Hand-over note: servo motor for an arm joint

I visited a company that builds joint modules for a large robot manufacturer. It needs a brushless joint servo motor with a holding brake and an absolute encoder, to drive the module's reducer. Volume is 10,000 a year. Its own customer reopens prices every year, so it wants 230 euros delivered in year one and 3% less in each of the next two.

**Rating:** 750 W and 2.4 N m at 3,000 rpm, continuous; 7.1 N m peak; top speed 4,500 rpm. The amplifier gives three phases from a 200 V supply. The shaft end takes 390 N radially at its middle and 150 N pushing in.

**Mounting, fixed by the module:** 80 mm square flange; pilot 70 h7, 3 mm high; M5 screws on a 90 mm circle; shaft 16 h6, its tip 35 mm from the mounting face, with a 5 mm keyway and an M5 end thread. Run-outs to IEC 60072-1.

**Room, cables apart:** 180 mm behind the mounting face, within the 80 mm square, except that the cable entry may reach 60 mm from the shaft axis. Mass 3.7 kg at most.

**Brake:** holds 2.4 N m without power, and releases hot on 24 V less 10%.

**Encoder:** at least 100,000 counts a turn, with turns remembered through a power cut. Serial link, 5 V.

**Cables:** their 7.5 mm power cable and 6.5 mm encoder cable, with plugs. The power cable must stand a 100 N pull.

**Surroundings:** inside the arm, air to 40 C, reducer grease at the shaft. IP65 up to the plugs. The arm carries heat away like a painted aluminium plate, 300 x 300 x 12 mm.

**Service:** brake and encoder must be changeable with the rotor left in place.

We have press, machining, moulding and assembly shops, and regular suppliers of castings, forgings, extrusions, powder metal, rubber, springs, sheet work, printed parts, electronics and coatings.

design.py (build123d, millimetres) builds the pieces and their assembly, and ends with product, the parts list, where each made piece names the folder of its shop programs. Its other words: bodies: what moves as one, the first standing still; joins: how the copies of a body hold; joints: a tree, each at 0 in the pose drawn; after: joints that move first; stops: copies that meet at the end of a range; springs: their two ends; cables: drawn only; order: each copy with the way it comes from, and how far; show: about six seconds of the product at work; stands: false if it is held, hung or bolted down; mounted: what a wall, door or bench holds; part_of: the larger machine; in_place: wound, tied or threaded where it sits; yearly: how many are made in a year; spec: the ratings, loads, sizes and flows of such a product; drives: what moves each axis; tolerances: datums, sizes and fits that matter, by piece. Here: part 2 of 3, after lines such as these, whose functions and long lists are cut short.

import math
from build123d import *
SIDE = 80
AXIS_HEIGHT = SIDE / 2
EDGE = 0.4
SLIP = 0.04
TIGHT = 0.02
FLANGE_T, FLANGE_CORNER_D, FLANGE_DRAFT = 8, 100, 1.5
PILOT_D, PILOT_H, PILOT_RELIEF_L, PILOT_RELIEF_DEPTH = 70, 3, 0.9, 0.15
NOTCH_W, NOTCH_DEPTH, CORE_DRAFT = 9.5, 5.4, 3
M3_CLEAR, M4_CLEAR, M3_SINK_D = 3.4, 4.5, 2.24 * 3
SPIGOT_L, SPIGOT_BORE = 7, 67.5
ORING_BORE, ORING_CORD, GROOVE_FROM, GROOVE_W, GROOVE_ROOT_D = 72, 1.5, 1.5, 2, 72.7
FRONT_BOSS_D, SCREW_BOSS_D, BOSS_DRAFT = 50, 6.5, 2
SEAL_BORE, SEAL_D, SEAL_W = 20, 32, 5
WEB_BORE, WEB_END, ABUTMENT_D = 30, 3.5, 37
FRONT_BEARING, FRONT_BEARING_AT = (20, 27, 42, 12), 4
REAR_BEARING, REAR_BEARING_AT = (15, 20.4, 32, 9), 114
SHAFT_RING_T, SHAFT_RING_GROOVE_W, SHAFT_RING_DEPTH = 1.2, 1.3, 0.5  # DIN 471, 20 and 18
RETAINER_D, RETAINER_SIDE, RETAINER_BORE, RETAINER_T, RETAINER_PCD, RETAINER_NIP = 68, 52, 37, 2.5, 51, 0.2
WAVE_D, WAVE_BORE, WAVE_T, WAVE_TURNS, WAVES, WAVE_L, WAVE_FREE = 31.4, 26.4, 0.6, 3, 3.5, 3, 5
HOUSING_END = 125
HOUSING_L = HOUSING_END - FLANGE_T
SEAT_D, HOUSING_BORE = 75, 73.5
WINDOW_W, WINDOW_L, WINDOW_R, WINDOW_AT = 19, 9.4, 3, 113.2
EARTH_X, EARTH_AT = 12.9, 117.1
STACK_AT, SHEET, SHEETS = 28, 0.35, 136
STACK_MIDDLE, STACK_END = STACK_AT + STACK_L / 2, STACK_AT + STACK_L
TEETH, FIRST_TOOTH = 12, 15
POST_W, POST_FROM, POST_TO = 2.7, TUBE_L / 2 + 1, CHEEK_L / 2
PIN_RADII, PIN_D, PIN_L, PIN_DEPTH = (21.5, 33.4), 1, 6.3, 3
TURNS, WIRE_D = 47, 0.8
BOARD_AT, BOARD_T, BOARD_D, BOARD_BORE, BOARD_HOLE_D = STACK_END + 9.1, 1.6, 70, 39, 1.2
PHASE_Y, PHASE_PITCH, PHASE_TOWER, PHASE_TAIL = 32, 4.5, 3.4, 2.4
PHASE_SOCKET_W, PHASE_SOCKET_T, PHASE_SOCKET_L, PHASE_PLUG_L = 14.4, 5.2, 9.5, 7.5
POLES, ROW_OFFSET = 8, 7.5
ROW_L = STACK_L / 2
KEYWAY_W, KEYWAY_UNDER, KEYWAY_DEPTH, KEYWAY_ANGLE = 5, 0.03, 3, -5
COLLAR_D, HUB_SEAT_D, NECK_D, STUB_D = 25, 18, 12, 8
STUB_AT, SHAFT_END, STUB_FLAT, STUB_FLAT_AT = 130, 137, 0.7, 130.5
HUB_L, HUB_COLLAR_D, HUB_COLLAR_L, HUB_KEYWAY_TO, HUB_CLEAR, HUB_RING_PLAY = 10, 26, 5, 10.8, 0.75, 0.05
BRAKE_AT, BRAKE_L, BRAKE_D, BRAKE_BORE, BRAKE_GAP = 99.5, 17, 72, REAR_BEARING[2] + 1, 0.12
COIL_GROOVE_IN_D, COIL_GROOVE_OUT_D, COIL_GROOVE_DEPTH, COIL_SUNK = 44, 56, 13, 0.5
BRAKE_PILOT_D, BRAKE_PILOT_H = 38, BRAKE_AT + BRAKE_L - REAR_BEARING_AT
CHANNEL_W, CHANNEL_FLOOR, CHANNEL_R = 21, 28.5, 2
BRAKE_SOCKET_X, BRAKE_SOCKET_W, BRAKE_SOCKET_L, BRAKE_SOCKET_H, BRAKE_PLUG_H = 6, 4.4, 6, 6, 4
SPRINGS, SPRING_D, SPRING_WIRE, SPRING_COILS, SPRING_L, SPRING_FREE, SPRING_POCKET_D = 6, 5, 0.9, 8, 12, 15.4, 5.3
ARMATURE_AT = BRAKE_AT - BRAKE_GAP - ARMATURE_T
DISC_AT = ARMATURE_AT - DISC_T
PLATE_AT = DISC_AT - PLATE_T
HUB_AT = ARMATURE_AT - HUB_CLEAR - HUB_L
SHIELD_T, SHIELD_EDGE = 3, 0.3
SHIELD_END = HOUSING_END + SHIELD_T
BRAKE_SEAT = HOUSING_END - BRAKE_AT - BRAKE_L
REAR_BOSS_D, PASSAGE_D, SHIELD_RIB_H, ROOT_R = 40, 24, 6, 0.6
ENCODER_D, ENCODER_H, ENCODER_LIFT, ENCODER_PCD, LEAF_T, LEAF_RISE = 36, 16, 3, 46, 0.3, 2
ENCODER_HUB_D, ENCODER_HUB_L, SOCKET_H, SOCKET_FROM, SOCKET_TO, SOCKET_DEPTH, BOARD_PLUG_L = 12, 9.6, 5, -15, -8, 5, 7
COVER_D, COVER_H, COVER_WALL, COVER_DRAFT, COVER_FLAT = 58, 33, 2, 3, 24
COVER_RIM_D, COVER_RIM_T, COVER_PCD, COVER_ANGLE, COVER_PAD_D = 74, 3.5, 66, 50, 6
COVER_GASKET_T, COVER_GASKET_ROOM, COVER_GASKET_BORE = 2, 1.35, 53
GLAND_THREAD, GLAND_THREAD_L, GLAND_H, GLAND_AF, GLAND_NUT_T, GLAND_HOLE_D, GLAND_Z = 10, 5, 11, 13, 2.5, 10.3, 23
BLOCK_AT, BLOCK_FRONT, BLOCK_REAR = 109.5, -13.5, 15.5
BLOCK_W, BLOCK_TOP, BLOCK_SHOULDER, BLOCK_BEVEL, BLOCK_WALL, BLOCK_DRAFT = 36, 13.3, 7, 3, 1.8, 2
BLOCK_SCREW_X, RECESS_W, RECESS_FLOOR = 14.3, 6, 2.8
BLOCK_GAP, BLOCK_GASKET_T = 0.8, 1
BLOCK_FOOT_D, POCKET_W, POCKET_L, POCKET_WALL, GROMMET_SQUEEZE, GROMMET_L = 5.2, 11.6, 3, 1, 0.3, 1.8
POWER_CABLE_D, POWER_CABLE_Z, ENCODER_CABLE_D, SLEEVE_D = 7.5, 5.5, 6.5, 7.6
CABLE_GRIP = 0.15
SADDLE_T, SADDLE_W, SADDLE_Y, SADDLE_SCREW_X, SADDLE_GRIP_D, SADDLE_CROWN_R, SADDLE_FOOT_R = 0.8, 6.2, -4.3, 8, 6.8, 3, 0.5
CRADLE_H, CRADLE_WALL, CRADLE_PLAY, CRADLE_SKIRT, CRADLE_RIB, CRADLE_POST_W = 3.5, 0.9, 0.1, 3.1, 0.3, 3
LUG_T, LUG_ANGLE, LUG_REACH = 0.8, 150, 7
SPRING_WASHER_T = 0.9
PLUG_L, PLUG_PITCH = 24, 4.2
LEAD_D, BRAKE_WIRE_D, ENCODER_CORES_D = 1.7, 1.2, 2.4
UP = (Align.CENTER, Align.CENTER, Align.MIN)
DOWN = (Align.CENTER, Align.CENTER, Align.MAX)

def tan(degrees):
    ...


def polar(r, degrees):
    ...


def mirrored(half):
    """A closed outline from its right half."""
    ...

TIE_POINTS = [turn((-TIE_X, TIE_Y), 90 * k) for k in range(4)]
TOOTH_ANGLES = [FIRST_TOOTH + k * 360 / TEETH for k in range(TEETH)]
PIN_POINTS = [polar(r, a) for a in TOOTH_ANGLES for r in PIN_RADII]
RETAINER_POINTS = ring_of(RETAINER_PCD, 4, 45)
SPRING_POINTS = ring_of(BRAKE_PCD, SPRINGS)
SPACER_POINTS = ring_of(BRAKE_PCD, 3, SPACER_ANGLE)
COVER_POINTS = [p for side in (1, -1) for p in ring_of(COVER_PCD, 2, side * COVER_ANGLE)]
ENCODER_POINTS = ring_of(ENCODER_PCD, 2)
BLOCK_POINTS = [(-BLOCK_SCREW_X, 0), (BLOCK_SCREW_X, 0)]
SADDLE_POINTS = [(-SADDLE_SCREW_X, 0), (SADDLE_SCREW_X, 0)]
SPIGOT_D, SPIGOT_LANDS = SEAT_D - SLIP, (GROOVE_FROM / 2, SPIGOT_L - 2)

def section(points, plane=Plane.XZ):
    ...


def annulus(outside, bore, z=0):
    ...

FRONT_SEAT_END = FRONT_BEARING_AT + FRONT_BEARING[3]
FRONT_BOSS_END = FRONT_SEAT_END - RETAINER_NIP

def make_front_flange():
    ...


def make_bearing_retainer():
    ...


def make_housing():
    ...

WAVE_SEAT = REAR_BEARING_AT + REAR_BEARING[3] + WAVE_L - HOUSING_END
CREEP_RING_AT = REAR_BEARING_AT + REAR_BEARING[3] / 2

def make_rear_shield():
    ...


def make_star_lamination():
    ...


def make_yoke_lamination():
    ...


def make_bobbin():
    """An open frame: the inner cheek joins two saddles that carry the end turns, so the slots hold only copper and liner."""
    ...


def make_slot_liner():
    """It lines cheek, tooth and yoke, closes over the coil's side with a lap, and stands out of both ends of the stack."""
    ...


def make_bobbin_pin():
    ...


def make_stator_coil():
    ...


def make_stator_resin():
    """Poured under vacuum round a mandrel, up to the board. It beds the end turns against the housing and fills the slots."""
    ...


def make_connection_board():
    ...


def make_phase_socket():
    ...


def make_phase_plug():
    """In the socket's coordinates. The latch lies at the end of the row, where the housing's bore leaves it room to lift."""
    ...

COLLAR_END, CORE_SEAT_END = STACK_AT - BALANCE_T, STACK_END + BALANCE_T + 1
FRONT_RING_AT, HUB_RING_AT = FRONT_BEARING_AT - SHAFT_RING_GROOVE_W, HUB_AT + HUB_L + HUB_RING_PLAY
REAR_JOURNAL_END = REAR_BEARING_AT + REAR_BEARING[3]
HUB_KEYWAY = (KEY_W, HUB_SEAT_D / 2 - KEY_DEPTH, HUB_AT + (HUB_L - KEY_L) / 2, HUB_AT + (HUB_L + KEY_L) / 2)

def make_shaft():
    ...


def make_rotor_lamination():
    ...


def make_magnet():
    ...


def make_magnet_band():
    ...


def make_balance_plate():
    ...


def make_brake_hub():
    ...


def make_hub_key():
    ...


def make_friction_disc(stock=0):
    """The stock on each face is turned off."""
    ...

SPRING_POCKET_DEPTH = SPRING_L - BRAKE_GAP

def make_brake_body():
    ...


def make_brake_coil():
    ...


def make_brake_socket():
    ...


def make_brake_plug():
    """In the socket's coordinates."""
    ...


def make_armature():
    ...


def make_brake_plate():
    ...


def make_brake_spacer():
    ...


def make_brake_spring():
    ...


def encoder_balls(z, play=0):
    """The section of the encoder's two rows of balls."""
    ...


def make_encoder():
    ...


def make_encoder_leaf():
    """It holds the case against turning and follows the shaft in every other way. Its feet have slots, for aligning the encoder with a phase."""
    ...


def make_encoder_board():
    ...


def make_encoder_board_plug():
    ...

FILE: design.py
def make_encoder_disc():
    hub, rim, top = ENCODER_HUB_D / 2, ENCODER_D / 2 - 2.5, ENCODER_HUB_L
    with BuildPart() as part:
        revolve(section([(M3_CLEAR / 2, top), (rim, top), (rim, top - 1), (hub, top - 1), (hub, 0), (M3_CLEAR / 2, 0)]), Axis.Z)
        revolve(encoder_balls(SHIELD_END + ENCODER_LIFT - STUB_AT, TIGHT), Axis.Z, mode=Mode.SUBTRACT)
        Cone(STUB_D / 2 + 0.6, STUB_D / 2, 0.6, align=UP, mode=Mode.SUBTRACT)
        with BuildSketch():
            Circle(STUB_D / 2)
            with Locations((STUB_D / 2 - STUB_FLAT + TIGHT, 0)):
                Rectangle(STUB_D, STUB_D, align=(Align.MIN, Align.CENTER), mode=Mode.SUBTRACT)
        extrude(amount=SHAFT_END - STUB_AT + 0.3, mode=Mode.SUBTRACT)
    return part.part


def cover_outline(inset, z):
    """Round, with a flat on top for the cable's gland."""
    with BuildSketch(Plane.XY.offset(z)) as sketch:
        Circle(COVER_D / 2 - inset)
        with Locations((0, COVER_FLAT - inset)):
            Rectangle(COVER_D, COVER_D, align=(Align.CENTER, Align.MIN), mode=Mode.SUBTRACT)
        fillet([v for v in sketch.vertices() if v.Y > 1], 6)
    return sketch.sketch


def cover_gasket_face(play=0):
    with BuildSketch() as sketch:
        Circle(COVER_PCD / 2 + 1 + play)
        with Locations(*COVER_POINTS):
            Circle(COVER_PAD_D / 2 + 0.2 - play, mode=Mode.SUBTRACT)
        fillet([v for v in sketch.vertices() if abs(v.Y) > 1 and math.hypot(v.X, v.Y) > COVER_PCD / 2], 0.8)
    return sketch.sketch


def make_encoder_cover():
    with BuildPart() as part:
        extrude(cover_outline(0, 0), COVER_H, taper=COVER_DRAFT)
        fillet(part.faces().sort_by(Axis.Z)[-1].edges(), COVER_WALL + 1)
        Cylinder(COVER_RIM_D / 2, COVER_RIM_T, align=UP)
        fillet([e for e in part.edges() if abs(e.center().Z - COVER_RIM_T) < 0.01 and e.length < math.pi * COVER_D], 0.8)
        extrude(cover_outline(COVER_WALL, 0), COVER_H - COVER_WALL, taper=COVER_DRAFT, mode=Mode.SUBTRACT)
        fillet([e for e in part.edges() if abs(e.center().Z - COVER_H + COVER_WALL) < 0.01], 1)
        # The rim and four pads stop on the shield, so the gasket's squeeze is set
        extrude(cover_gasket_face(0.2), COVER_GASKET_ROOM, mode=Mode.SUBTRACT)
        with Locations(*COVER_POINTS):
            Cylinder(M3_CLEAR / 2, COVER_RIM_T, align=UP, mode=Mode.SUBTRACT)
        with Locations(Plane((0, COVER_FLAT, GLAND_Z), z_dir=(0, 1, 0))):
            Hole(GLAND_HOLE_D / 2, 2 * COVER_WALL)
    return part.part


def make_cover_gasket():
    with BuildPart() as part:
        extrude(cover_gasket_face(), COVER_GASKET_T)
        Hole(COVER_GASKET_BORE / 2)
    return part.part


def make_cable_gland():
    with BuildPart() as part:
        Cylinder(GLAND_AF / 2 - 0.3, GLAND_H, align=UP)
        fillet(part.edges().sort_by(Axis.Z)[-1], 2.2)
        # The body's hexagon and the cap nut's
        for z, height in ((0, 2.5), (3.5, 4.5)):
            with BuildSketch(Plane.XY.offset(z)):
                RegularPolygon(GLAND_AF / 2, 6, major_radius=False)
            extrude(amount=height)
        Cylinder(GLAND_THREAD / 2, GLAND_THREAD_L, align=DOWN)
        Hole(ENCODER_CABLE_D / 2 - CABLE_GRIP)
    return part.part


def make_gland_nut():
    with BuildPart() as part:
        with BuildSketch():
            RegularPolygon(GLAND_AF / 2, 6, major_radius=False)
            Circle(GLAND_THREAD / 2, mode=Mode.SUBTRACT)
        extrude(amount=GLAND_NUT_T)
    return part.part


# ---------------------------------------------------------------- cable block

def block_sections(inset, foot):
    """The block seen from the front and from the side, or its hollow."""
    lean, top = tan(BLOCK_DRAFT), BLOCK_TOP - inset
    half, front, rear = BLOCK_W / 2 - inset, BLOCK_FRONT + inset, BLOCK_REAR - inset
    shoulder, rise = BLOCK_SHOULDER - inset / 4, BLOCK_SHOULDER - foot
    bevel = BLOCK_BEVEL * (top - shoulder) / (BLOCK_TOP - BLOCK_SHOULDER)
    across = section(mirrored([(half, foot), (half - rise * lean, shoulder), (half - bevel, top)]))
    along = section([(front, foot), (rear, foot), (rear - rise * lean, shoulder), (rear - bevel, top), (front + (top - foot) * lean, top)], Plane.YZ)
    return across, along


def block_recesses(width, z):
    with BuildSketch(Plane.XY.offset(z)) as sketch:
        with PolarLocations(BLOCK_SCREW_X + RECESS_W, 2):
            SlotCenterToCenter(2 * RECESS_W, width)
    return sketch.sketch


def cable_arch(width, y, foot):
    """The opening round the power cable, open below."""
    flare = width / 2 + (POWER_CABLE_Z - foot) * tan(CORE_DRAFT)
    with BuildSketch(Plane.XZ.offset(-y)) as sketch:
        with BuildLine():
            Polyline((-width / 2, POWER_CABLE_Z), (-flare, foot), (flare, foot), (width / 2, POWER_CABLE_Z))
            ThreePointArc((width / 2, POWER_CABLE_Z), (0, POWER_CABLE_Z + width / 2), (-width / 2, POWER_CABLE_Z))
        make_face()
    return sketch.sketch


POCKET_FROM = BLOCK_FRONT + BLOCK_WALL
POCKET_TO = POCKET_FROM + POCKET_L
GROMMET_TO = (POCKET_FROM + POCKET_TO + GROMMET_L) / 2
ARCH_L = POCKET_TO + POCKET_WALL + 1.5 - BLOCK_FRONT


def block_hollow():
    """The room under the block, less its screw columns and the walls of the grommet's pocket."""
    across, along = block_sections(BLOCK_WALL, BLOCK_GAP)
    with BuildPart() as hollow:
        extrude(across, BLOCK_W, both=True)
        extrude(along, BLOCK_W, both=True, mode=Mode.INTERSECT)
        extrude(block_recesses(RECESS_W + 2 * (BLOCK_WALL - EDGE), BLOCK_GAP), BLOCK_TOP, taper=-BLOCK_DRAFT, mode=Mode.SUBTRACT)
        fillet([e for e in hollow.edges() if e.center().Z > BLOCK_TOP - BLOCK_WALL - 0.01], 0.6)
        with BuildSketch(Plane.XY.offset(BLOCK_GAP)):
            with Locations((0, POCKET_TO + POCKET_WALL)):
                RectangleRounded(POCKET_W + 2 * POCKET_WALL, 3 * POCKET_L, 0.6 + POCKET_WALL, align=(Align.CENTER, Align.MAX))
            with Locations((0, POCKET_TO)):
                RectangleRounded(POCKET_W, 4 * POCKET_L, 0.6, align=(Align.CENTER, Align.MAX), mode=Mode.SUBTRACT)
        extrude(amount=BLOCK_TOP, taper=-BLOCK_DRAFT / 3, mode=Mode.SUBTRACT)
    return hollow.part


def make_cable_block():
    across, along = block_sections(0, BLOCK_GAP)
    with BuildPart() as part:
        extrude(across, BLOCK_W, both=True)
        extrude(along, BLOCK_W, both=True, mode=Mode.INTERSECT)
        fillet([e for e in part.edges() if e.center().Z > BLOCK_GAP + 0.01], 0.6)
        add(block_hollow(), mode=Mode.SUBTRACT)
        extrude(block_recesses(RECESS_W, RECESS_FLOOR), BLOCK_TOP, taper=-BLOCK_DRAFT, mode=Mode.SUBTRACT)
        extrude(cable_arch(POWER_CABLE_D + EDGE, BLOCK_FRONT - 1, BLOCK_GAP), -ARCH_L, mode=Mode.SUBTRACT)
        # Two feet stop on the housing, so the gasket's squeeze is set
        with Locations(*BLOCK_POINTS):
            Cylinder(BLOCK_FOOT_D / 2, BLOCK_GAP, align=UP)
            Cylinder(M3_CLEAR / 2, RECESS_FLOOR, align=UP, mode=Mode.SUBTRACT)
    return part.part


def make_block_gasket():
    length, middle, rim = BLOCK_REAR - BLOCK_FRONT, (BLOCK_REAR + BLOCK_FRONT) / 2, BLOCK_WALL + EDGE
    with BuildPart() as part:
        with BuildSketch():
            with Locations((0, middle)):
                RectangleRounded(BLOCK_W + EDGE, length, 0.8)
                RectangleRounded(BLOCK_W - 2 * rim, length - 2 * rim, 1, mode=Mode.SUBTRACT)
            # Pads round the block's feet and under the grommet's pocket
            with Locations(*BLOCK_POINTS):
                Circle(BLOCK_W / 2 - BLOCK_SCREW_X)
                Circle(BLOCK_FOOT_D / 2 + 0.1, mode=Mode.SUBTRACT)
            with Locations((0, POCKET_TO + POCKET_WALL)):
                RectangleRounded(POCKET_W + 2 * (POCKET_WALL + EDGE), POCKET_L + 2 * POCKET_WALL, 1, align=(Align.CENTER, Align.MAX))
        extrude(amount=BLOCK_GASKET_T)
    return part.part


def make_cable_grommet():
    half, top = POCKET_W / 2 + GROMMET_SQUEEZE, BLOCK_TOP - BLOCK_WALL + GROMMET_SQUEEZE
    with BuildPart() as part:
        # The pocket's walls and roof squeeze it onto the cable and the gasket, and it has room to bulge on both faces
        extrude(section(mirrored([(half, BLOCK_GAP), (half, top)]), Plane.XZ.offset(-GROMMET_TO)), GROMMET_L)
        fillet(part.edges().filter_by(Axis.Y).group_by(Axis.Z)[-1], 1)
        # A tongue fills the arch below the cable
        with Locations((0, GROMMET_TO, BLOCK_GAP)):
            Box(POWER_CABLE_D + 1, GROMMET_TO - BLOCK_FRONT - 0.3, POWER_CABLE_Z - 2.1, align=(Align.CENTER, Align.MAX, Align.MIN))
        with Locations(Plane((0, 0, POWER_CABLE_Z), z_dir=(0, 1, 0))):
            Hole(POWER_CABLE_D / 2 - CABLE_GRIP)
    return part.part


SADDLE_TOP = POWER_CABLE_Z + SADDLE_GRIP_D / 2


def make_cable_saddle():
    leg, toe = SADDLE_GRIP_D / 2, SADDLE_SCREW_X + SADDLE_W / 2
    half = [(leg, SADDLE_TOP), (leg, 0), (toe, 0), (toe, SADDLE_T), (leg + SADDLE_T, SADDLE_T), (leg + SADDLE_T, SADDLE_TOP + SADDLE_T)]
    with BuildPart() as part:
        with BuildSketch(Plane.XZ) as hat:
            Polygon(*mirrored(half), align=None)
            for k, radius in ((0, SADDLE_CROWN_R), (1, SADDLE_FOOT_R + SADDLE_T), (4, SADDLE_FOOT_R), (5, SADDLE_CROWN_R + SADDLE_T)):
                fillet([v for v in hat.vertices() if math.dist((abs(v.X), v.Y), half[k]) < 0.01], radius)
        extrude(amount=SADDLE_W / 2, both=True)
        with BuildSketch():
            SlotOverall(2 * toe, SADDLE_W)
        extrude(amount=2 * SADDLE_TOP, mode=Mode.INTERSECT)
        with Locations(*SADDLE_POINTS):
            Hole(M3_CLEAR / 2)
    return part.part


WINDOW_Y, CRADLE_FRONT = WINDOW_AT - BLOCK_AT, SADDLE_Y - SADDLE_W / 2 + EDGE


def window_outline(inset, z):
    with BuildSketch(Plane.XY.offset(z)) as sketch:
        with Locations((0, WINDOW_Y)):
            RectangleRounded(WINDOW_W - 2 * inset, WINDOW_L - 2 * inset, WINDOW_R - inset)
    return sketch.sketch


def make_cable_cradle():
    """The bed under the saddle, and a skirt that lines the housing's window. The block's roof holds it down by a post."""
    mouth, lean = WINDOW_L / 2 - CRADLE_PLAY - CRADLE_WALL, BLOCK_DRAFT / 2
    with BuildPart() as part:
        with BuildSketch():
            with Locations((0, CRADLE_FRONT)):
                RectangleRounded(SADDLE_GRIP_D - 2 * CRADLE_PLAY, WINDOW_Y - mouth - CRADLE_FRONT, 0.3, align=(Align.CENTER, Align.MIN))
        extrude(amount=CRADLE_H, taper=lean)
        # The groove, with a rib across it that bites into the jacket
        with Locations(Plane((0, SADDLE_Y, POWER_CABLE_Z), z_dir=(0, 1, 0))):
            Cylinder(SADDLE_GRIP_D / 2 - CRADLE_RIB, 2 * SADDLE_W, mode=Mode.SUBTRACT)
            for side, align in ((1, UP), (-1, DOWN)):
                with Locations((0, 0, side * CRADLE_WALL / 2)):
                    Cylinder(SADDLE_GRIP_D / 2, SADDLE_W, align=align, mode=Mode.SUBTRACT)
        with BuildSketch():
            with Locations((WINDOW_W / 2 - CRADLE_PLAY - CRADLE_WALL, WINDOW_Y)):
                RectangleRounded(1.5 * CRADLE_WALL, CRADLE_POST_W, 0.4, align=(Align.MIN, Align.CENTER))
        extrude(amount=BLOCK_TOP - BLOCK_WALL - CRADLE_PLAY, taper=lean)
        extrude(window_outline(CRADLE_PLAY, 0), -CRADLE_SKIRT, taper=lean)
        extrude(window_outline(CRADLE_PLAY + CRADLE_WALL, 0), -CRADLE_SKIRT, taper=lean, mode=Mode.SUBTRACT)
    return part.part


# ---------------------------------------------------------------- standard parts

def ball_row(bore, outside, width, play=0):
    """The section of a bearing's row of balls, which ties its rings together along the axis."""
    with BuildSketch(Plane.XZ) as sketch:
        with Locations(((bore + outside) / 4, width / 2)):
            Circle((outside - bore) / 7 + play)
    return sketch.sketch


def make_inner_ring(bore, inner, outside, width):
    with BuildPart() as part:
        extrude(annulus(inner, bore), width)
        chamfer(part.edges().filter_by(GeomType.CIRCLE).group_by(SortBy.RADIUS)[0], 0.5)
        revolve(ball_row(bore, outside, width, TIGHT), Axis.Z, mode=Mode.SUBTRACT)
    return part.part


def make_outer_ring(bore, inner, outside, width):
    with BuildPart() as part:
        extrude(annulus(outside, inner + 0.1), width)
        chamfer(part.edges().filter_by(GeomType.CIRCLE).group_by(SortBy.RADIUS)[-1], 0.5)
        for z in (0, width - 0.3):
            extrude(annulus(outside - (outside - inner) / 3, inner, z), 0.3, mode=Mode.SUBTRACT)
        revolve(ball_row(bore, outside, width), Axis.Z)
    return part.part


def make_shaft_seal():
    lip, r = SEAL_BORE / 2 - 0.15, SEAL_D / 2 + 0.1
    with BuildPart() as part:
        revolve(section([(r - 0.4, 0), (r, 0.4), (r, SEAL_W), (lip + 1.5, SEAL_W), (lip, SEAL_W - 0.8), (lip + 0.7, SEAL_W - 1.8), (lip, 1.2), (lip + 0.5, 0.6), (lip + 2, 0.6),
                         (lip + 2.3, 1), (lip + 2.3, SEAL_W - 1.5), (r - 2.3, SEAL_W - 1.5), (r - 1.8, 0)]), Axis.Z)
    return part.part


def make_retaining_ring(groove_d, width, thickness, lug):
    """Open ring with two eyes."""
    with BuildPart() as part:
        with BuildSketch():
            Circle(groove_d / 2 + width)
            Circle(groove_d / 2, mode=Mode.SUBTRACT)
            eye_r = groove_d / 2 + lug / 2 + 0.1
            eyes = [polar(eye_r, 180 + side * math.degrees((lug / 2 + 1) / eye_r)) for side in (-1, 1)]
            with Locations(*eyes):
                Circle(lug / 2)
                Circle(lug / 4, mode=Mode.SUBTRACT)
            Rectangle(groove_d, 2.4, align=(Align.MAX, Align.CENTER), mode=Mode.SUBTRACT)
        extrude(amount=thickness)
    return part.part


def make_wave_washer():
    """Three turns of waved flat wire that bear crest to crest, drawn as fitted."""
    room = WAVE_L + 2 * TIGHT - WAVE_T
    pitch = (room + WAVE_T + TIGHT) / WAVE_TURNS
    swing = (pitch - WAVE_T - TIGHT) / 2

    def height(angle):
        level = min(max(angle / 360 - 0.5, 0), WAVE_TURNS - 1)
        return swing + pitch * level + swing * math.cos(math.radians(WAVES * angle)) - TIGHT

    with BuildPart() as part:
        rims = [Edge.make_spline([Vector(*polar(d / 2, a), height(a)) for a in range(0, 360 * WAVE_TURNS + 1, 10)]) for d in (WAVE_BORE, WAVE_D)]
        extrude(Face.make_surface_from_curves(*rims), WAVE_T, dir=(0, 0, 1))
    return part.part


def make_o_ring(bore):
    with BuildPart() as part:
        Torus((bore + ORING_CORD) / 2, ORING_CORD / 2)
    return part.part


def make_screw(d, length, head_d, head_h, key, crown):
    with BuildPart() as part:
        Cylinder(head_d / 2, head_h, align=UP)
        fillet(part.edges().sort_by(Axis.Z)[-1], crown)
        Cylinder(d / 2, length, align=DOWN)
        chamfer(part.edges().sort_by(Axis.Z)[0], 0.12 * d)
        with BuildSketch(Plane.XY.offset(head_h)):
            RegularPolygon(key / 2, 6, major_radius=False)
        extrude(amount=-0.55 * head_h, mode=Mode.SUBTRACT)
    return part.part


def make_countersunk_screw(length):
    """ISO 10642 M3, about the face of its head."""
    with BuildPart() as part:
        revolve(section([(0, 0), (M3_SINK_D / 2, 0), (1.5, 1.5 - M3_SINK_D / 2), (1.5, 0.3 - length), (1.2, -length), (0, -length)]), Axis.Z)
        with BuildSketch():
            RegularPolygon(1, 6, major_radius=False)
        extrude(amount=-1.3, mode=Mode.SUBTRACT)
    return part.part


def make_spring_washer():
    with BuildPart() as part:
        extrude(annulus(7.6, 4.1), SPRING_WASHER_T)
    return part.part


def make_earth_lug():
    with BuildPart() as part:
        with BuildSketch():
            Circle(2.75)
            Rectangle(LUG_REACH, 2.6, align=(Align.MIN, Align.CENTER))
            Circle(1.6, mode=Mode.SUBTRACT)
        extrude(amount=LUG_T)
        with BuildSketch(Plane.YZ.offset(LUG_REACH)):
            with Locations((0, 1.7)):
                Circle(1.6)
                Circle(0.85, mode=Mode.SUBTRACT)
        extrude(amount=-3.5)
    return part.part


def make_plug(rows):
    """A keyed nylon plug with three contacts in each row and a latch; it mates along +y."""
    width, height = 3 * PLUG_PITCH + 1.4, rows * PLUG_PITCH + 1.4
    with BuildPart() as part:
        Box(width, PLUG_L / 2, height, align=(Align.CENTER, Align.MIN, Align.MIN))
        with BuildSketch(Plane((0, PLUG_L, height / 2), x_dir=(1, 0, 0), z_dir=(0, -1, 0))) as towers:
            with GridLocations(PLUG_PITCH, PLUG_PITCH, 3, rows):
                Rectangle(PLUG_PITCH - 0.7, PLUG_PITCH - 0.7)
            chamfer(towers.vertices().group_by(Axis.X)[0], 0.9)
            with GridLocations(PLUG_PITCH, PLUG_PITCH, 3, rows):
                Circle(1, mode=Mode.SUBTRACT)
        extrude(amount=PLUG_L / 2)
        top = height + 2.5
        extrude(section([(5, height), (8, height), (8, top - 1), (17, top - 1), (17, top - 2), (20, top), (2, top), (2, top - 1), (5, top - 1)], Plane.YZ), 2, both=True)
    return part.part


# ---------------------------------------------------------------- places

MOTOR = Location(Plane((0, 0, AXIS_HEIGHT), x_dir=(-1, 0, 0), z_dir=(0, 1, 0)))
OVER = Rot(180, 0, 0)
BLOCK = Pos(0, BLOCK_AT, SIDE)
EARTH = Pos(EARTH_X, EARTH_AT, SIDE)
SADDLE = BLOCK * Pos(0, SADDLE_Y)
GLAND_AT, GLAND_Y = SHIELD_END + GLAND_Z, COVER_FLAT - GLAND_Z * tan(COVER_DRAFT)
GLAND = MOTOR * Pos(0, GLAND_Y, GLAND_AT) * Rot(COVER_DRAFT - 90, 0, 0)
BRAKE_SOCKET = MOTOR * Pos(BRAKE_SOCKET_X, CHANNEL_FLOOR, WINDOW_AT) * Rot(-90, 0, 0)
PHASE_SOCKET_AT, BOARD_PLUG_AT = BOARD_AT + BOARD_T, SHIELD_END + ENCODER_H + SOCKET_H / 2
POWER_PLUG_AT, ENCODER_PLUG_AT = (-56, 192, 0), (-72, 104, 0)
MAGNET_PLACES = [(row, side * ROW_OFFSET / 2 + k * 360 / POLES) for row, side in enumerate((1, -1)) for k in range(POLES)]


def at(station, point=(0, 0), angle=0):
    return MOTOR * Pos(*point, station) * Rot(0, 0, angle)


def on_shaft(station, angle=0):
    return at(station, angle=KEYWAY_ANGLE + angle)


def world(x, y, station):
    return [-x, station, AXIS_HEIGHT + y]


if __name__ == "__main__":
    star, yoke, rotor_sheet = make_star_lamination(), make_yoke_lamination(), make_rotor_lamination()
    bobbin, liner, pin, coil, magnet = make_bobbin(), make_slot_liner(), make_bobbin_pin(), make_stator_coil(), make_magnet()
    balance_plate, spacer, spring, o_ring, washer = make_balance_plate(), make_brake_spacer(), make_brake_spring(), make_o_ring(ORING_BORE), make_spring_washer()
    m4x12, m3x8, m3x6 = make_screw(4, 12, 7, 4, 3, 0.4), make_screw(3, 8, 5.5, 3, 2.5, 0.3), make_screw(3, 6, 5.5, 3, 2.5, 0.3)
    button_m3x35, button_m3x5, sunk_m3x8 = make_screw(3, 35, 5.7, 1.65, 2, 1.3), make_screw(3, 5, 5.7, 1.65, 2, 1.3), make_countersunk_screw(8)
    assembly = Compound(children=[
        at(FLANGE_T) * make_housing(),  # Housing-1
        at(0) * make_front_flange(),  # Front flange-1
        at(HOUSING_END) * make_rear_shield(),  # Rear shield-1
        at(FLANGE_T + GROOVE_FROM + GROOVE_W / 2) * o_ring,  # O-ring-1
        at(HOUSING_END - GROOVE_FROM - GROOVE_W / 2) * o_ring,  # O-ring-2
        *[at(NOTCH_DEPTH, p) * OVER * washer for p in TIE_POINTS],  # Spring washer
        *[at(SHIELD_END, p) * washer for p in TIE_POINTS],  # Spring washer
        *[at(NOTCH_DEPTH - SPRING_WASHER_T, p) * OVER * m4x12 for p in TIE_POINTS],  # Tie screw
        *[at(SHIELD_END + SPRING_WASHER_T, p) * m4x12 for p in TIE_POINTS],  # Tie screw
        at(-PILOT_H) * make_shaft_seal(),  # Shaft seal-1
        at(FRONT_BEARING_AT) * make_outer_ring(*FRONT_BEARING),  # Front bearing outer ring-1
        at(FRONT_BEARING_AT) * make_inner_ring(*FRONT_BEARING),  # Front bearing inner ring-1
        at(FRONT_SEAT_END) * make_bearing_retainer(),  # Bearing retainer-1
        *[at(FRONT_SEAT_END + RETAINER_T, p) * sunk_m3x8 for p in RETAINER_POINTS],  # Retainer screw, thread lock
        on_shaft(FRONT_BEARING_AT - SHAFT_RING_T) * make_retaining_ring(FRONT_BEARING[0] - 2 * SHAFT_RING_DEPTH, 2.4, SHAFT_RING_T, 4),  # Bearing circlip-1
        at(REAR_BEARING_AT) * make_outer_ring(*REAR_BEARING),  # Rear bearing outer ring-1
        at(REAR_BEARING_AT) * make_inner_ring(*REAR_BEARING),  # Rear bearing inner ring-1
        at(CREEP_RING_AT) * make_o_ring(REAR_BEARING[2]),  # Bearing O-ring-1
        at(REAR_JOURNAL_END) * make_wave_washer(),  # Wave washer-1
        *[at(STACK_AT + k * SHEET) * star for k in range(SHEETS)],  # Stator star lamination
        *[at(STACK_AT + k * SHEET) * yoke for k in range(SHEETS)],  # Stator yoke lamination
        *[at(STACK_MIDDLE, angle=a) * bobbin for a in TOOTH_ANGLES],  # Bobbin
        *[at(STACK_MIDDLE, angle=a) * Rot(side, 0, 0) * liner for a in TOOTH_ANGLES for side in (0, 180)],  # Slot liner
        *[at(STACK_MIDDLE, angle=a) * coil for a in TOOTH_ANGLES],  # Stator coil
        *[at(STACK_MIDDLE + POST_TO - PIN_DEPTH, p) * pin for p in PIN_POINTS],  # Bobbin pin
        at(BOARD_AT) * make_connection_board(),  # Connection board-1
        at(PHASE_SOCKET_AT, (0, PHASE_Y)) * make_phase_socket(),  # Phase socket-1
        at(PHASE_SOCKET_AT, (0, PHASE_Y)) * make_phase_plug(),  # Phase plug-1
        at(STACK_MIDDLE) * make_stator_resin(),  # Stator resin-1
        on_shaft(0) * make_shaft(),  # Shaft-1
        *[on_shaft(z) * balance_plate for z in (COLLAR_END, STACK_END)],  # Balance plate

        *[on_shaft(STACK_AT + k * SHEET) * rotor_sheet for k in range(SHEETS // 2)],  # Rotor lamination
        *[on_shaft(STACK_MIDDLE + (k + 1) * SHEET) * OVER * rotor_sheet for k in range(SHEETS // 2)],  # Rotor lamination
        *[on_shaft(STACK_AT + row * ROW_L + 0.05, a) * magnet for row, a in MAGNET_PLACES],  # Rotor magnet
        on_shaft(STACK_AT) * make_magnet_band(),  # Magnet band-1
        on_shaft(HUB_AT + HUB_L / 2) * Pos(HUB_KEYWAY[1], 0, 0) * make_hub_key(),  # Hub key-1
        on_shaft(HUB_AT) * make_brake_hub(),  # Brake hub-1
        on_shaft(HUB_RING_AT) * make_retaining_ring(HUB_SEAT_D - 2 * SHAFT_RING_DEPTH, 2.2, SHAFT_RING_T, 3.9),  # Hub circlip-1
        on_shaft(DISC_AT) * make_friction_disc(),  # Friction disc-1
        at(BRAKE_AT) * make_brake_body(),  # Brake body-1
        at(BRAKE_AT + COIL_SUNK) * make_brake_coil(),  # Brake coil-1
        BRAKE_SOCKET * make_brake_socket(),  # Brake socket-1
        BRAKE_SOCKET * make_brake_plug(),  # Brake plug-1
        at(ARMATURE_AT) * make_armature(),  # Brake armature-1
        at(PLATE_AT) * make_brake_plate(),  # Brake plate-1
        *[at(DISC_AT, p) * spacer for p in SPACER_POINTS],  # Brake spacer
        *[at(BRAKE_AT - BRAKE_GAP, p) * spring for p in SPRING_POINTS],  # Brake spring
        *[at(PLATE_AT, p) * OVER * button_m3x35 for p in SPACER_POINTS],  # Brake plate screw, thread lock
        at(SHIELD_END) * make_encoder(),  # Encoder-1
        at(SHIELD_END) * make_encoder_leaf(),  # Encoder leaf spring-1
        at(SHIELD_END + ENCODER_H) * make_encoder_board(),  # Encoder board-1
        on_shaft(STUB_AT) * make_encoder_disc(),  # Encoder disc-1
        at(STUB_AT + ENCODER_HUB_L) * m3x8,  # Encoder hub screw, thread lock-1
        *[at(SHIELD_END + LEAF_T, p) * m3x6 for p in ENCODER_POINTS],  # Encoder screw, thread lock
        at(BOARD_PLUG_AT, (0, SOCKET_TO - SOCKET_DEPTH)) * make_encoder_board_plug(),  # Encoder board plug-1
        at(SHIELD_END) * make_cover_gasket(),  # Cover gasket-1
        at(SHIELD_END) * make_encoder_cover(),  # Encoder cover-1
        GLAND * make_cable_gland(),  # Cable gland-1
        GLAND * Pos(0, 0, -COVER_WALL - GLAND_NUT_T) * make_gland_nut(),  # Gland nut-1
        *[at(SHIELD_END + COVER_RIM_T, p) * m3x8 for p in COVER_POINTS],  # Cover screw, thread lock
        EARTH * Rot(0, 0, LUG_ANGLE) * make_earth_lug(),  # Earth lug-1
        EARTH * Pos(0, 0, LUG_T) * button_m3x5,  # Earth screw-1
        BLOCK * make_block_gasket(),  # Block gasket-1
        BLOCK * make_cable_grommet(),  # Cable grommet-1
        BLOCK * make_cable_cradle(),  # Cable cradle-1
        SADDLE * make_cable_saddle(),  # Cable saddle-1
        *[SADDLE * Pos(*p, SADDLE_T) * button_m3x5 for p in SADDLE_POINTS],  # Saddle screw, thread lock
        BLOCK * make_cable_block(),  # Cable block-1
        *[BLOCK * Pos(*p, RECESS_FLOOR) * m3x6 for p in BLOCK_POINTS],  # Block screw, thread lock
        Pos(*POWER_PLUG_AT) * make_plug(2),  # Power plug-1
        Pos(*ENCODER_PLUG_AT) * Rot(0, 0, 180) * make_plug(3),  # Encoder plug-1
    ])


# ---------------------------------------------------------------- product

FRONT, REAR, ABOVE, BELOW = [0, -1, 0], [0, 1, 0], [0, 0, 1], [0, 0, -1]


def copies(name, count, first=1):
    return [f"{name}-{k}" for k in range(first, first + count)]


def put(names, way, travel):
    return {"put": [names] if isinstance(names, str) else names, "from": way, "travel": travel}


def tie_screws(first, way, tip):
    """Four screws, each with its washer; the screw's maker slips that on before he rolls the thread."""
    return [step for k in range(first, first + 4) for step in (
        {"group": f"tie screw {k}", "steps": [put(f"Tie screw-{k}", way, 10), put(f"Spring washer-{k}", tip, 15)]}, put(f"@tie screw {k}", way, 25))]


def outward(angle):
    x, y = polar(1, angle)
    return [-x, 0, y]


def made(folder, material, finish, **more):
    return {"folder": folder, "material": material, "finish": finish, **more}


def bought(name, material, finish, grams, **more):
    return {"bought": name, "material": material, "finish": finish, "grams": grams, **more}


def screw(name):
    return {"bought": name, "finish": "blackened steel"}


def lead(d, colour, *stops):
    """A cable through (point, direction) pairs."""
    return {"d": d, "finish": colour, "through": [["frame", list(point), list(way)] for point, way in stops]}


def in_block(x, y, z):
    return [x, BLOCK_AT + y, SIDE + z]


def phase_core(pin, colour):
    """A core of the power cable runs uncut from the jacket's end, round and down through the window, to the phase plug."""
    x, bend = pin * LEAD_D, POWER_CABLE_Z
    return lead(LEAD_D, colour, (in_block(x, JACKET_END, bend), REAR), (in_block(x, JACKET_END + bend, 0), BELOW), (in_block(x, JACKET_END, -bend), (0, -1, -0.05)),
                (world(-pin * PHASE_PITCH, PHASE_Y, PHASE_SOCKET_AT + PHASE_SOCKET_L + PHASE_PLUG_L), (pin * 0.6, -1, -0.55)))


def brake_core(side):
    """From the jacket's end, under the phases and down into the brake plug."""
    return lead(BRAKE_WIRE_D, "yellow plastic", (in_block(side * BRAKE_WIRE_D / 2 - 0.6, JACKET_END, POWER_CABLE_Z - 1.6), (-0.7, 0.8 + side * 0.3, 0)),
                (world(BRAKE_SOCKET_X, CHANNEL_FLOOR + BRAKE_SOCKET_H + BRAKE_PLUG_H, WINDOW_AT + side * BRAKE_WIRE_D), BELOW))


def in_gland(z):
    return world(0, GLAND_Y + z, GLAND_AT + z * tan(COVER_DRAFT)), GLAND_WAY


def thread(male, start, end):
    return [{"male": male, "d": GLAND_THREAD, "pitch": 1, "from": [0, 0, start], "to": [0, 0, end]}]


def stack(name, sheets):
    """The die stacks the sheets, and heat bonds their varnish; from then on the stack is handled as one part."""
    return {"group": name, "steps": [put(sheet, REAR, 5) for sheet in sheets]}


# U is red, V white and W black; the socket's contacts lie in the order U, W, V
PHASE_COLOURS = ("red plastic", "black plastic", "white plastic")
JACKET_END = SADDLE_Y + SADDLE_W / 2 + 2
LUG_WAY, GLAND_WAY = [*polar(1, LUG_ANGLE), 0], [0, tan(COVER_DRAFT), 1]
SLEEVE = [((-55, 209, 77), (-6, -7, -3.5)), ((-66, 183.5, 67), (-3, -8.5, -4.5)), ((-72, 143, 33), (-0.5, -6, -8))]
STARS, YOKES, ROTOR_SHEETS = copies("Stator star lamination", SHEETS), copies("Stator yoke lamination", SHEETS), copies("Rotor lamination", SHEETS)
BOBBINS, COILS, PINS, MAGNETS = copies("Bobbin", TEETH), copies("Stator coil", TEETH), copies("Bobbin pin", 2 * TEETH), copies("Rotor magnet", 2 * POLES)
LINERS, RETAINER_SCREWS = copies("Slot liner", 2 * TEETH), copies("Retainer screw, thread lock", 4)
ENCODER_NAME = "absolute encoder, optical, 17 bit, multi-turn, serial, 5 V, to 105 C with overheat alarm, 36 mm, with own bearings and leaf spring"
BRAKE_COIL_NAME = "brake coil 24 V 11.5 W, class F, potted, with keyed 2-way socket"
# Sealed and greased for life; the tight journals and the warm rotor take up so much of the clearance that it is C3
FRONT_BEARING_NAME, REAR_BEARING_NAME = "BEARING 6004 2RS C3", "BEARING 6002 2RS C3"
LAMINATION = "electrical steel M270-35A"

product = {
    "name": "Robot joint servo motor, 750 W, with brake and absolute encoder",
    "yearly": 10000,
    "part_of": "six-axis industrial robot",
    "pieces": {
        "Housing": made("housing", "aluminium 6063-T6", "aluminium"),
        "Front flange": made("front_flange", "aluminium A380", "aluminium"),
        "Rear shield": made("rear_shield", "aluminium A380", "aluminium"),
        "Bearing retainer": made("bearing_retainer", "stainless steel 304", "stainless steel"),  # non-magnetic, as it faces the end turns
        "Shaft": made("shaft", "steel C45", "steel"),
        "Stator star lamination": made("star_lamination", LAMINATION, "steel"),
        "Stator yoke lamination": made("yoke_lamination", LAMINATION, "steel"),
        "Rotor lamination": made("rotor_lamination", LAMINATION, "steel"),
        "Bobbin": made("bobbin", "PBT-GF30 V0", "#e6dfc8 plastic"),
        "Connection board": made("connection_board", "FR4", "green plastic"),
        "Balance plate": made("balance_plate", "brass C260", "brass"),
        "Brake hub": made("brake_hub", "sintered steel", "steel"),
        "Friction disc": made("friction_disc", "bakelite", "#6b4230 plastic"),  # a moulded phenolic brake lining, specified with a static friction of 0.30 at least
        "Brake body": made("brake_body", "sintered steel", "steel"),  # soft-magnetic iron powder with no carbon
        "Brake armature": made("armature", "mild steel S235", "blackened steel"),
        "Brake plate": made("brake_plate", "mild steel S235", "blackened steel"),
        "Brake spacer": made("brake_spacer", "free-cutting steel 11SMnPb30", "steel"),
        "Brake spring": made("brake_spring", "spring steel", "steel"),
        "Encoder cover": made("encoder_cover", "PBT-GF30", "black plastic"),
        "Cover gasket": made("cover_gasket", "foam", "black rubber"),  # closed-cell silicone sponge
        "Cable block": made("cable_block", "PBT-GF30 V0", "#38353a plastic"),
        "Block gasket": made("block_gasket", "silicone", "#d9d2b4 rubber"),
        "Cable grommet": made("cable_grommet", "silicone", "#d9d2b4 rubber"),
        "Cable cradle": made("cable_cradle", "PBT-GF30 V0", "#38353a plastic"),
        "Cable saddle": made("cable_saddle", "steel DC01", "zinc steel"),
        "Stator coil": bought(f"motor winding, {TURNS} turns of {WIRE_D} enamelled copper wire, class F, 4 A", "copper", "copper", 27.4),  # the wire is bought and wound on its bobbin
        "Slot liner": bought("slot insulation, aramid and polyester laminate 0.2, class F, 8 kV, creased", "PET", "#f1ead2 plastic", 0.35, flexible=True),
        "Stator resin": bought("potting resin, filled epoxy, 1 W/m K, class F", "epoxy", "#3a3a3a plastic", 70),
        "Phase socket": bought("board socket, 3-way, keyed, 4.5 pitch, 400 V 14 A, to 120 C", "PA6", "white plastic", 0.9),
        "Phase plug": bought("latching plug, 3-way, keyed, 4.5 pitch, 400 V 14 A, to 120 C", "PA6", "white plastic", 1),
        "Bobbin pin": bought("knurled terminal pin 1 x 6.5, tinned brass", "brass", "tin", 0.05),
        "Rotor magnet": bought("arc magnet NdFeB N48UH, crowned, 12 x 23.7 x 3.4, ground to +0 -0.1", "neodymium", "nickel", 6.2),
        "Magnet band": bought("glass banding tape 0.2, resin-impregnated", "glass fibre tape", "#d8c98a plastic", 2.3),
        "Brake coil": bought(BRAKE_COIL_NAME, "copper", "copper", 50),
        "Brake socket": bought(BRAKE_COIL_NAME, "PA6", "white plastic", 0.2),
        "Brake plug": bought("plug, 2-way, keyed, 2 pitch, 3 A", "PA6", "white plastic", 0.2),
        "Hub key": bought("parallel key DIN 6885 A 4x4x8", "steel", "steel", 1),
        "Encoder": bought(ENCODER_NAME, "aluminium", "aluminium", 22),
        "Encoder leaf spring": bought(ENCODER_NAME, "stainless spring steel 301", "steel", 1.5, flexible=True),
        "Encoder board": bought(ENCODER_NAME, "FR4", "#1f6b3a plastic", 7),
        "Encoder disc": bought(ENCODER_NAME, "aluminium", "aluminium", 5),
        "Front bearing outer ring": {"bought": FRONT_BEARING_NAME, "material": "steel", "finish": "steel"},
        "Front bearing inner ring": {"bought": FRONT_BEARING_NAME, "material": "steel", "finish": "steel"},
        "Rear bearing outer ring": {"bought": REAR_BEARING_NAME, "material": "steel", "finish": "steel"},
        "Rear bearing inner ring": {"bought": REAR_BEARING_NAME, "material": "steel", "finish": "steel"},
        "Shaft seal": bought("rotary shaft seal 20x32x5 FKM", "rubber FKM", "black rubber", 4),
        "O-ring": {"bought": "ORING 72x1.5", "finish": "black rubber"},
        "Bearing O-ring": {"bought": "ORING 32x1.5", "finish": "black rubber"},
        "Wave washer": bought(f"crest-to-crest wave spring for a 32 bore, {WAVE_TURNS} turns of 2.5 x {WAVE_T}, free length {WAVE_FREE}, 190 N at {WAVE_L}", "spring steel", "blackened steel", 3.2, flexible=True),
        "Bearing circlip": bought("circlip DIN 471 20x1.2", "spring steel", "blackened steel", 1.3, flexible=True),
        "Hub circlip": bought("circlip DIN 471 18x1.2", "spring steel", "blackened steel", 1.1, flexible=True),
        "Spring washer": bought("spring washer DIN 127 M4, captive on its screw", "spring steel", "blackened steel", 0.2),
        "Tie screw": screw("ISO4762 M4x12"),
        "Retainer screw, thread lock": screw("ISO10642 M3x8"),
        "Brake plate screw, thread lock": screw("ISO7380 M3x35"),
        "Encoder hub screw, thread lock": screw("ISO4762 M3x8"),
        "Encoder screw, thread lock": screw("ISO4762 M3x6"),
        "Cover screw, thread lock": screw("ISO4762 M3x8"),
        "Block screw, thread lock": screw("ISO4762 M3x6"),
        "Saddle screw, thread lock": screw("ISO7380 M3x5"),
        "Earth screw": {"bought": "ISO7380 M3x5"},
        "Earth lug": bought("ring terminal M3, 0.75 mm2, toothed", "copper", "tin", 0.35),
        "Cable gland": bought("clamping cable gland M10x1 with O-ring, for cable 4 to 6.5, IP68", "brass", "nickel", 7, threads=thread(True, 0, -GLAND_THREAD_L)),
        "Gland nut": bought("lock nut M10x1 for cable gland", "brass", "nickel", 1.4, threads=thread(False, 0, GLAND_NUT_T)),
        "Encoder board plug": bought("wire-to-board plug, 7-way, 1.25 pitch, keyed", "PA6", "white plastic", 0.3),
        "Power plug": bought("plug, 6-way, keyed, 4.2 pitch, 600 V, high-current contacts 13 A (U, V, W, earth, brake pair)", "PA6", "white plastic", 5),
        "Encoder plug": bought("plug, 9-way, keyed (5 V, data, battery, shield)", "PA6", "white plastic", 6),
    },
    "bodies": {
        "frame": ["Housing-1"],
        "rotor": ["Shaft-1", *ROTOR_SHEETS, *MAGNETS, "Magnet band-1", *copies("Balance plate", 2), "Hub key-1", "Brake hub-1", "Hub circlip-1", "Friction disc-1", "Bearing circlip-1",
                  "Front bearing inner ring-1", "Rear bearing inner ring-1", "Encoder disc-1", "Encoder hub screw, thread lock-1"],
        "armature": ["Brake armature-1"],
    },
    "joins": [
        # The stator's epoxy is cured at 130 C, so the joint stays in compression as the housing warms
        *[[a, b, "glue"] for sheets in (STARS, YOKES, ROTOR_SHEETS) for a, b in zip(sheets, sheets[1:])],
        *[[a, b, "glue"] for k in (0, SHEETS // 2, -1) for a, b in ((STARS[k], YOKES[k]), (YOKES[k], "Housing-1"), (ROTOR_SHEETS[k], "Shaft-1"))],
        # The resin soaks the coils, bonds bobbins and liners, and leads their heat to the iron and the housing
        *[["Stator resin-1", name, "glue"] for name in ("Housing-1", STARS[0], YOKES[0], *BOBBINS, *COILS)],
        *[[name, COILS[k // 2], "glue"] for k, name in enumerate(LINERS)],
        *[[c, b, "tie"] for c, b in zip(COILS, BOBBINS)],
        *[join for k, p in enumerate(PINS) for join in ([p, BOBBINS[k // 2], "press"], [p, COILS[k // 2], "solder"], [p, "Connection board-1", "solder"])],
        ["Phase socket-1", "Connection board-1", "solder"],
        ["Phase plug-1", "Phase socket-1", "snap"],
        *[[m, f"Balance plate-{row + 1}", "glue"] for m, (row, _) in zip(MAGNETS, MAGNET_PLACES)],
        *[["Magnet band-1", m, "glue"] for m in MAGNETS],
        *[[p, "Shaft-1", "press"] for p in (*copies("Balance plate", 2), "Front bearing inner ring-1", "Rear bearing inner ring-1")],
        # The key drives the hub and the circlip holds it; retaining compound takes up its play
        ["Brake hub-1", "Shaft-1", "glue"],
        ["Balance plate-1", ROTOR_SHEETS[0], "glue"],
        ["Balance plate-2", ROTOR_SHEETS[-1], "glue"],
        ["Bearing circlip-1", "Shaft-1", "snap"],
        ["Hub circlip-1", "Shaft-1", "snap"],
        ["Shaft seal-1", "Front flange-1", "press"],
        ["Brake coil-1", "Brake body-1", "glue"],
        # Two friction locks, undone by hand
        ["Brake plug-1", "Brake socket-1", "press"],
        ["Encoder board plug-1", "Encoder board-1", "press"],
    ],
    "joints": [
        {"name": "shaft", "type": "hinge", "on": "frame", "moves": "rotor", "at": world(0, 0, FRONT_BEARING_AT), "axis": REAR, "after": {"brake": BRAKE_GAP}},
        {"name": "brake", "type": "slide", "on": "frame", "moves": "armature", "at": world(0, 0, ARMATURE_AT), "axis": REAR, "range": [0, BRAKE_GAP]},
    ],
    "stops": [
        {"joint": "brake", "at": 0, "between": ["Brake armature-1", "Friction disc-1"]},
        {"joint": "brake", "at": BRAKE_GAP, "between": ["Brake armature-1", "Brake body-1"]},
    ],
    "springs": [{"copy": name, "from": ["frame", world(*p, BRAKE_AT + SPRING_POCKET_DEPTH)], "to": ["armature", world(*p, BRAKE_AT - BRAKE_GAP)]}
                for name, p in zip(copies("Brake spring", SPRINGS), SPRING_POINTS)],
    # The springs press with 245 N on two faces at a mean radius of 24, and hold 3.5 N m; hot and at 21.6 V the coil pulls with 500 N, and frees the brake up to a gap of 0.27
    # 0.64 N m an ampere, 0.84 ohm and 67 V a phase at 3,000 rpm; the speed is the top one, 4,500 rpm
    # Rated load loses 81 W: 50 in the copper, 12 in the iron, 9 in the brake, 9 in seal and bearings, 1 in the encoder
    # On an arm that cools like a painted aluminium plate 300 x 300 x 12, in air at 40 C, the housing reaches 82 C, the encoder 88 C and the winding 92 C
    "drives": [{"joint": "shaft", "by": [STARS[SHEETS // 4], MAGNETS[0]], "rated": 2.4, "peak": 7.1, "speed": 27000, "brake": True}],
    # Supplies, all from the robot's controller, which holds the fuses and the overload trip, and whose stop circuit removes the drive's power and the brake's:
    #   amplifier, three phases, 200 V, 4 A rated, 12.5 A peak: power plug, cores U, V, W (0.75 mm2), phase plug and socket, connection board, twelve coils in star
    #   protective earth: power plug, green and yellow core, lug and screw on a bare land of the housing; the tie screws bond flange and shield
    #   brake output, 24 V, 0.48 A, with its surge suppressor: power plug, two cores, brake plug and socket, brake coil
    #   encoder input, 5 V, 0.15 A, with the serial pair and a 3.6 V backup battery: encoder plug, encoder cable, board plug, encoder, whose overheat alarm stops the drive
    "cables": [
        lead(POWER_CABLE_D, "black rubber", (in_block(0, JACKET_END, POWER_CABLE_Z), FRONT), (in_block(0, BLOCK_FRONT, POWER_CABLE_Z), FRONT), ((-10, 78, 88.5), (-8, -6, 1.3)),
             ((-29, 74.5, 90), (-9, 3, -0.5)), ((-44.5, 93, 83), (-2.5, 9, -3.5)), ((-48, 126, 71), (-0.5, 9, -4.5)), ((-53, 157, 32), (-1, 5, -9)), ((*POWER_PLUG_AT[:2], 5), REAR)),
        *[phase_core(pin, colour) for pin, colour in zip((-1, 0, 1), PHASE_COLOURS)],
        *[brake_core(side) for side in (-1, 1)],
        # The earth core lies in a free loop; it has the most slack, so it is the last to part
        lead(LEAD_D, "#7fb52a plastic", ((EARTH_X + LUG_REACH * LUG_WAY[0], EARTH_AT + LUG_REACH * LUG_WAY[1], SIDE + 1.7), LUG_WAY), (in_block(-2, 11.8, 4), (-8, -3.5, 5.5)),
             (in_block(-4.1, 6, 8), (2.5, -9, 1.5)), (in_block(-0.5, JACKET_END, POWER_CABLE_Z + LEAD_D), (6.5, -6.5, -3.5))),
        lead(ENCODER_CABLE_D, "black rubber", in_gland(-GLAND_THREAD_L), in_gland(GLAND_H), ((1, 159, 88), (2, 8, 6)), ((0, 174.5, 93.5), (-4.5, 9, 2)), ((-10.5, 187.5, 94.5), (-6.5, 7.5, -1)),
             ((-24.5, 208, 90.5), (-6.5, 7.5, -2)), ((-38, 215.5, 85), (-9, 1, -4)), *SLEEVE, ((*ENCODER_PLUG_AT[:2], 7), FRONT)),
        # The shrunk sleeve on the encoder cable
        lead(SLEEVE_D, "black rubber", *SLEEVE),
        # The encoder cable's loose cores lie in a loop of 100, so the cover lifts off with the plug in place
        lead(ENCODER_CORES_D, "grey plastic", (world(0, SOCKET_TO - SOCKET_DEPTH + BOARD_PLUG_L, BOARD_PLUG_AT), ABOVE), (world(9, 3, GLAND_AT - 3), (-1, 0.2, 0)), (world(18, -6, GLAND_AT), (0, 0.2, -1)),
             (world(3, -19, GLAND_AT + 3), (1, 0, 0)), (world(-13, -6, GLAND_AT + 3), ABOVE), (world(-6.5, 6, GLAND_AT + 1), (-1, -0.2, 0.8)), in_gland(-GLAND_THREAD_L)),
    ],
    "order": [
        put("Housing-1", ABOVE, 10),
        # Each liner is folded shut over its coil after winding
        *[{"group": f"pole {k + 1}", "steps": [
            put(BOBBINS[k], ABOVE, 10),
            put(PINS[2 * k:2 * k + 2], REAR, 10),
            put(LINERS[2 * k], outward(a + 90), 10),
            put(LINERS[2 * k + 1], outward(a - 90), 10),
            {"put": [COILS[k]], "in_place": "wound"}]} for k, a in enumerate(TOOTH_ANGLES)],
        stack("star", STARS),
        stack("yoke", YOKES),
        stack("front row", ROTOR_SHEETS[:SHEETS // 2]),
        stack("rear row", ROTOR_SHEETS[SHEETS // 2:]),
        {"group": "board", "steps": [put("Connection board-1", ABOVE, 10), put("Phase socket-1", REAR, 10)]},
        {"group": "stator", "steps": [
            put("@star", ABOVE, 10),
            *[put(f"@pole {k + 1}", outward(a), 20) for k, a in enumerate(TOOTH_ANGLES)],
            put("@yoke", FRONT, 60),
            put("@board", REAR, 10)]},
        put("@stator", FRONT, 95),
        {"put": ["Stator resin-1"], "in_place": "poured"},
        {"group": "front end", "steps": [
            put("Front flange-1", ABOVE, 10),
            put(["Front bearing outer ring-1", "Front bearing inner ring-1"], REAR, 25),
            put("Bearing retainer-1", REAR, 10),
            put(RETAINER_SCREWS, REAR, 15),
            put("O-ring-1", REAR, 15)]},
        {"group": "rotor", "steps": [
            put("Shaft-1", ABOVE, 10),
            put("Balance plate-1", REAR, 120),
            put("@front row", REAR, 115),
            put("@rear row", REAR, 95),
            put("Balance plate-2", REAR, 70),
            *[put(name, outward(KEYWAY_ANGLE + a), 10) for name, (_, a) in zip(MAGNETS, MAGNET_PLACES)],
            {"put": ["Magnet band-1"], "in_place": "wound"},
            put("Hub key-1", outward(KEYWAY_ANGLE), 10),
            put("Brake hub-1", REAR, 60),
            put("Hub circlip-1", REAR, 50),
            put(["Rear bearing outer ring-1", "Rear bearing inner ring-1"], REAR, 30),
            put("@front end", FRONT, 65),
            put("Bearing circlip-1", FRONT, 45),
            put("Shaft seal-1", FRONT, 45)]},
        put("@rotor", FRONT, 140),
        *tie_screws(1, FRONT, REAR),
        put("Block gasket-1", ABOVE, 10),
        put("Cable cradle-1", ABOVE, 10),
        # The phase plug is dropped end first through the window, and pushed home from the open rear
        put("Phase plug-1", REAR, 45),
        # The brake is built on the shield and tested there; a mandrel centres its disc while the screws are tightened
        {"group": "rear end", "steps": [
            put("Rear shield-1", ABOVE, 10),
            put("O-ring-2", FRONT, 15),
            put("Wave washer-1", FRONT, 20),
            put("Bearing O-ring-1", FRONT, 10),
            put("Brake body-1", FRONT, 10),
            put(["Brake coil-1", "Brake socket-1"], FRONT, 20),
            put(copies("Brake spring", SPRINGS), FRONT, 15),
            put(copies("Brake spacer", 3), FRONT, 10),
            put("Brake armature-1", FRONT, 15),
            put("Friction disc-1", FRONT, 10),
            put("Brake plate-1", FRONT, 10),
            put(copies("Brake plate screw, thread lock", 3), FRONT, 40)]},
        put("@rear end", REAR, 55),
        *tie_screws(5, REAR, FRONT),
        put("Brake plug-1", ABOVE, 25),
        put("Earth lug-1", ABOVE, 10),
        put("Earth screw-1", ABOVE, 10),
        put("Cable grommet-1", ABOVE, 10),
        put("Cable saddle-1", ABOVE, 15),
        put(copies("Saddle screw, thread lock", 2), ABOVE, 20),
        put("Cable block-1", ABOVE, 20),
        put(copies("Block screw, thread lock", 2), ABOVE, 25),
        put(["Encoder-1", "Encoder leaf spring-1", "Encoder board-1", "Encoder disc-1"], REAR, 20),
        put("Encoder hub screw, thread lock-1", REAR, 20),
        put(copies("Encoder screw, thread lock", 2), REAR, 25),
        put("Cover gasket-1", REAR, 25),
        # The cable is clamped in the gland before its contacts go into the board plug
        {"group": "cover", "steps": [
            put("Encoder cover-1", ABOVE, 10),
            put("Cable gland-1", GLAND_WAY, 15),
            {"put": ["Gland nut-1"], "path": [[0, -6 * tan(COVER_DRAFT), -6], [0, -COVER_H, 0]]}]},
        put("Encoder board plug-1", ABOVE, 15),
        put("@cover", REAR, 35),
        put(copies("Cover screw, thread lock", 4), REAR, 35),
        put(["Power plug-1", "Encoder plug-1"], ABOVE, 20),
    ],
    "show": [
        {"move": {"brake": BRAKE_GAP}, "seconds": 0.4},
        {"move": {"shaft": 900}, "seconds": 2.6},
        {"move": {"shaft": 630}, "seconds": 1.2},
        {"move": {"shaft": 0}, "seconds": 1.8},
        {"move": {"brake": 0}, "seconds": 0.4},
    ],
    # The faces held to 0.05 set the retainer's nip, the hub's room before the armature, the wave spring's height and the encoder's place
    # Pilot, mounting face and shaft end run true within IEC 60072-1; the keyway is N9 across its flanks and its round end
    # The journals are drawn at their largest, so h5 on them is the bearings' k5 within 0.001
    "tolerances": {
        "Front flange": {"general": "ISO 2768-mK", "datums": [[0, SIDE / 2 - 1, FLANGE_T], [SPIGOT_D / 2, 0, FLANGE_T + 5]], "features": [
            *[{"at": [SPIGOT_D / 2, 0, FLANGE_T + z], "size": "js7"} for z in SPIGOT_LANDS],
            {"at": [PILOT_D / 2, 0, -PILOT_H / 2], "size": "h7", "position": 0.04},
            {"at": [FRONT_BEARING[2] / 2, 0, FRONT_SEAT_END - 5], "size": "H7", "position": 0.03, "ra": 0.8},
            {"at": [SEAL_D / 2, 0, 0], "size": "H8", "ra": 1.6},
            {"at": [0, SIDE / 2 - 2, 0], "place": 0.04},
            *[{"at": point, "place": 0.05} for point in ([ABUTMENT_D / 2 + 1, 0, FRONT_BEARING_AT], [FRONT_BOSS_D / 2 - 2, 0, FRONT_BOSS_END])]]},
        "Housing": {"general": "ISO 2768-mK", "datums": [[0, -SIDE / 2 + 1.2, 0], [SEAT_D / 2, 0, STACK_MIDDLE - FLANGE_T]], "features": [
            {"at": [SEAT_D / 2, 0, STACK_MIDDLE - FLANGE_T], "size": "H7", "ra": 1.6},
            {"at": [SEAT_D / 2, 0, HOUSING_L - SPIGOT_L / 2], "size": "H7", "position": 0.04, "ra": 1.6},
            {"at": [0, -SIDE / 2 + 1.2, HOUSING_L], "place": 0.05}]},
        "Rear shield": {"general": "ISO 2768-mK", "datums": [[0, SIDE / 2 - 1, 0], [SPIGOT_D / 2, 0, -5]], "features": [
            *[{"at": [SPIGOT_D / 2, 0, -z], "size": "js7"} for z in SPIGOT_LANDS],
            {"at": [REAR_BEARING[2] / 2, 0, -3], "size": "H7", "position": 0.03, "ra": 0.8},
            {"at": [(BRAKE_PILOT_D - SLIP) / 2, 0, -BRAKE_SEAT - 1], "size": "h7", "position": 0.03},
            *[{"at": point, "place": 0.05} for point in ([0, ENCODER_D / 2, SHIELD_T], [0, REAR_BEARING[2] / 2 - 2, WAVE_SEAT], [0, (BRAKE_PILOT_D + REAR_BOSS_D) / 4, -BRAKE_SEAT])]]},
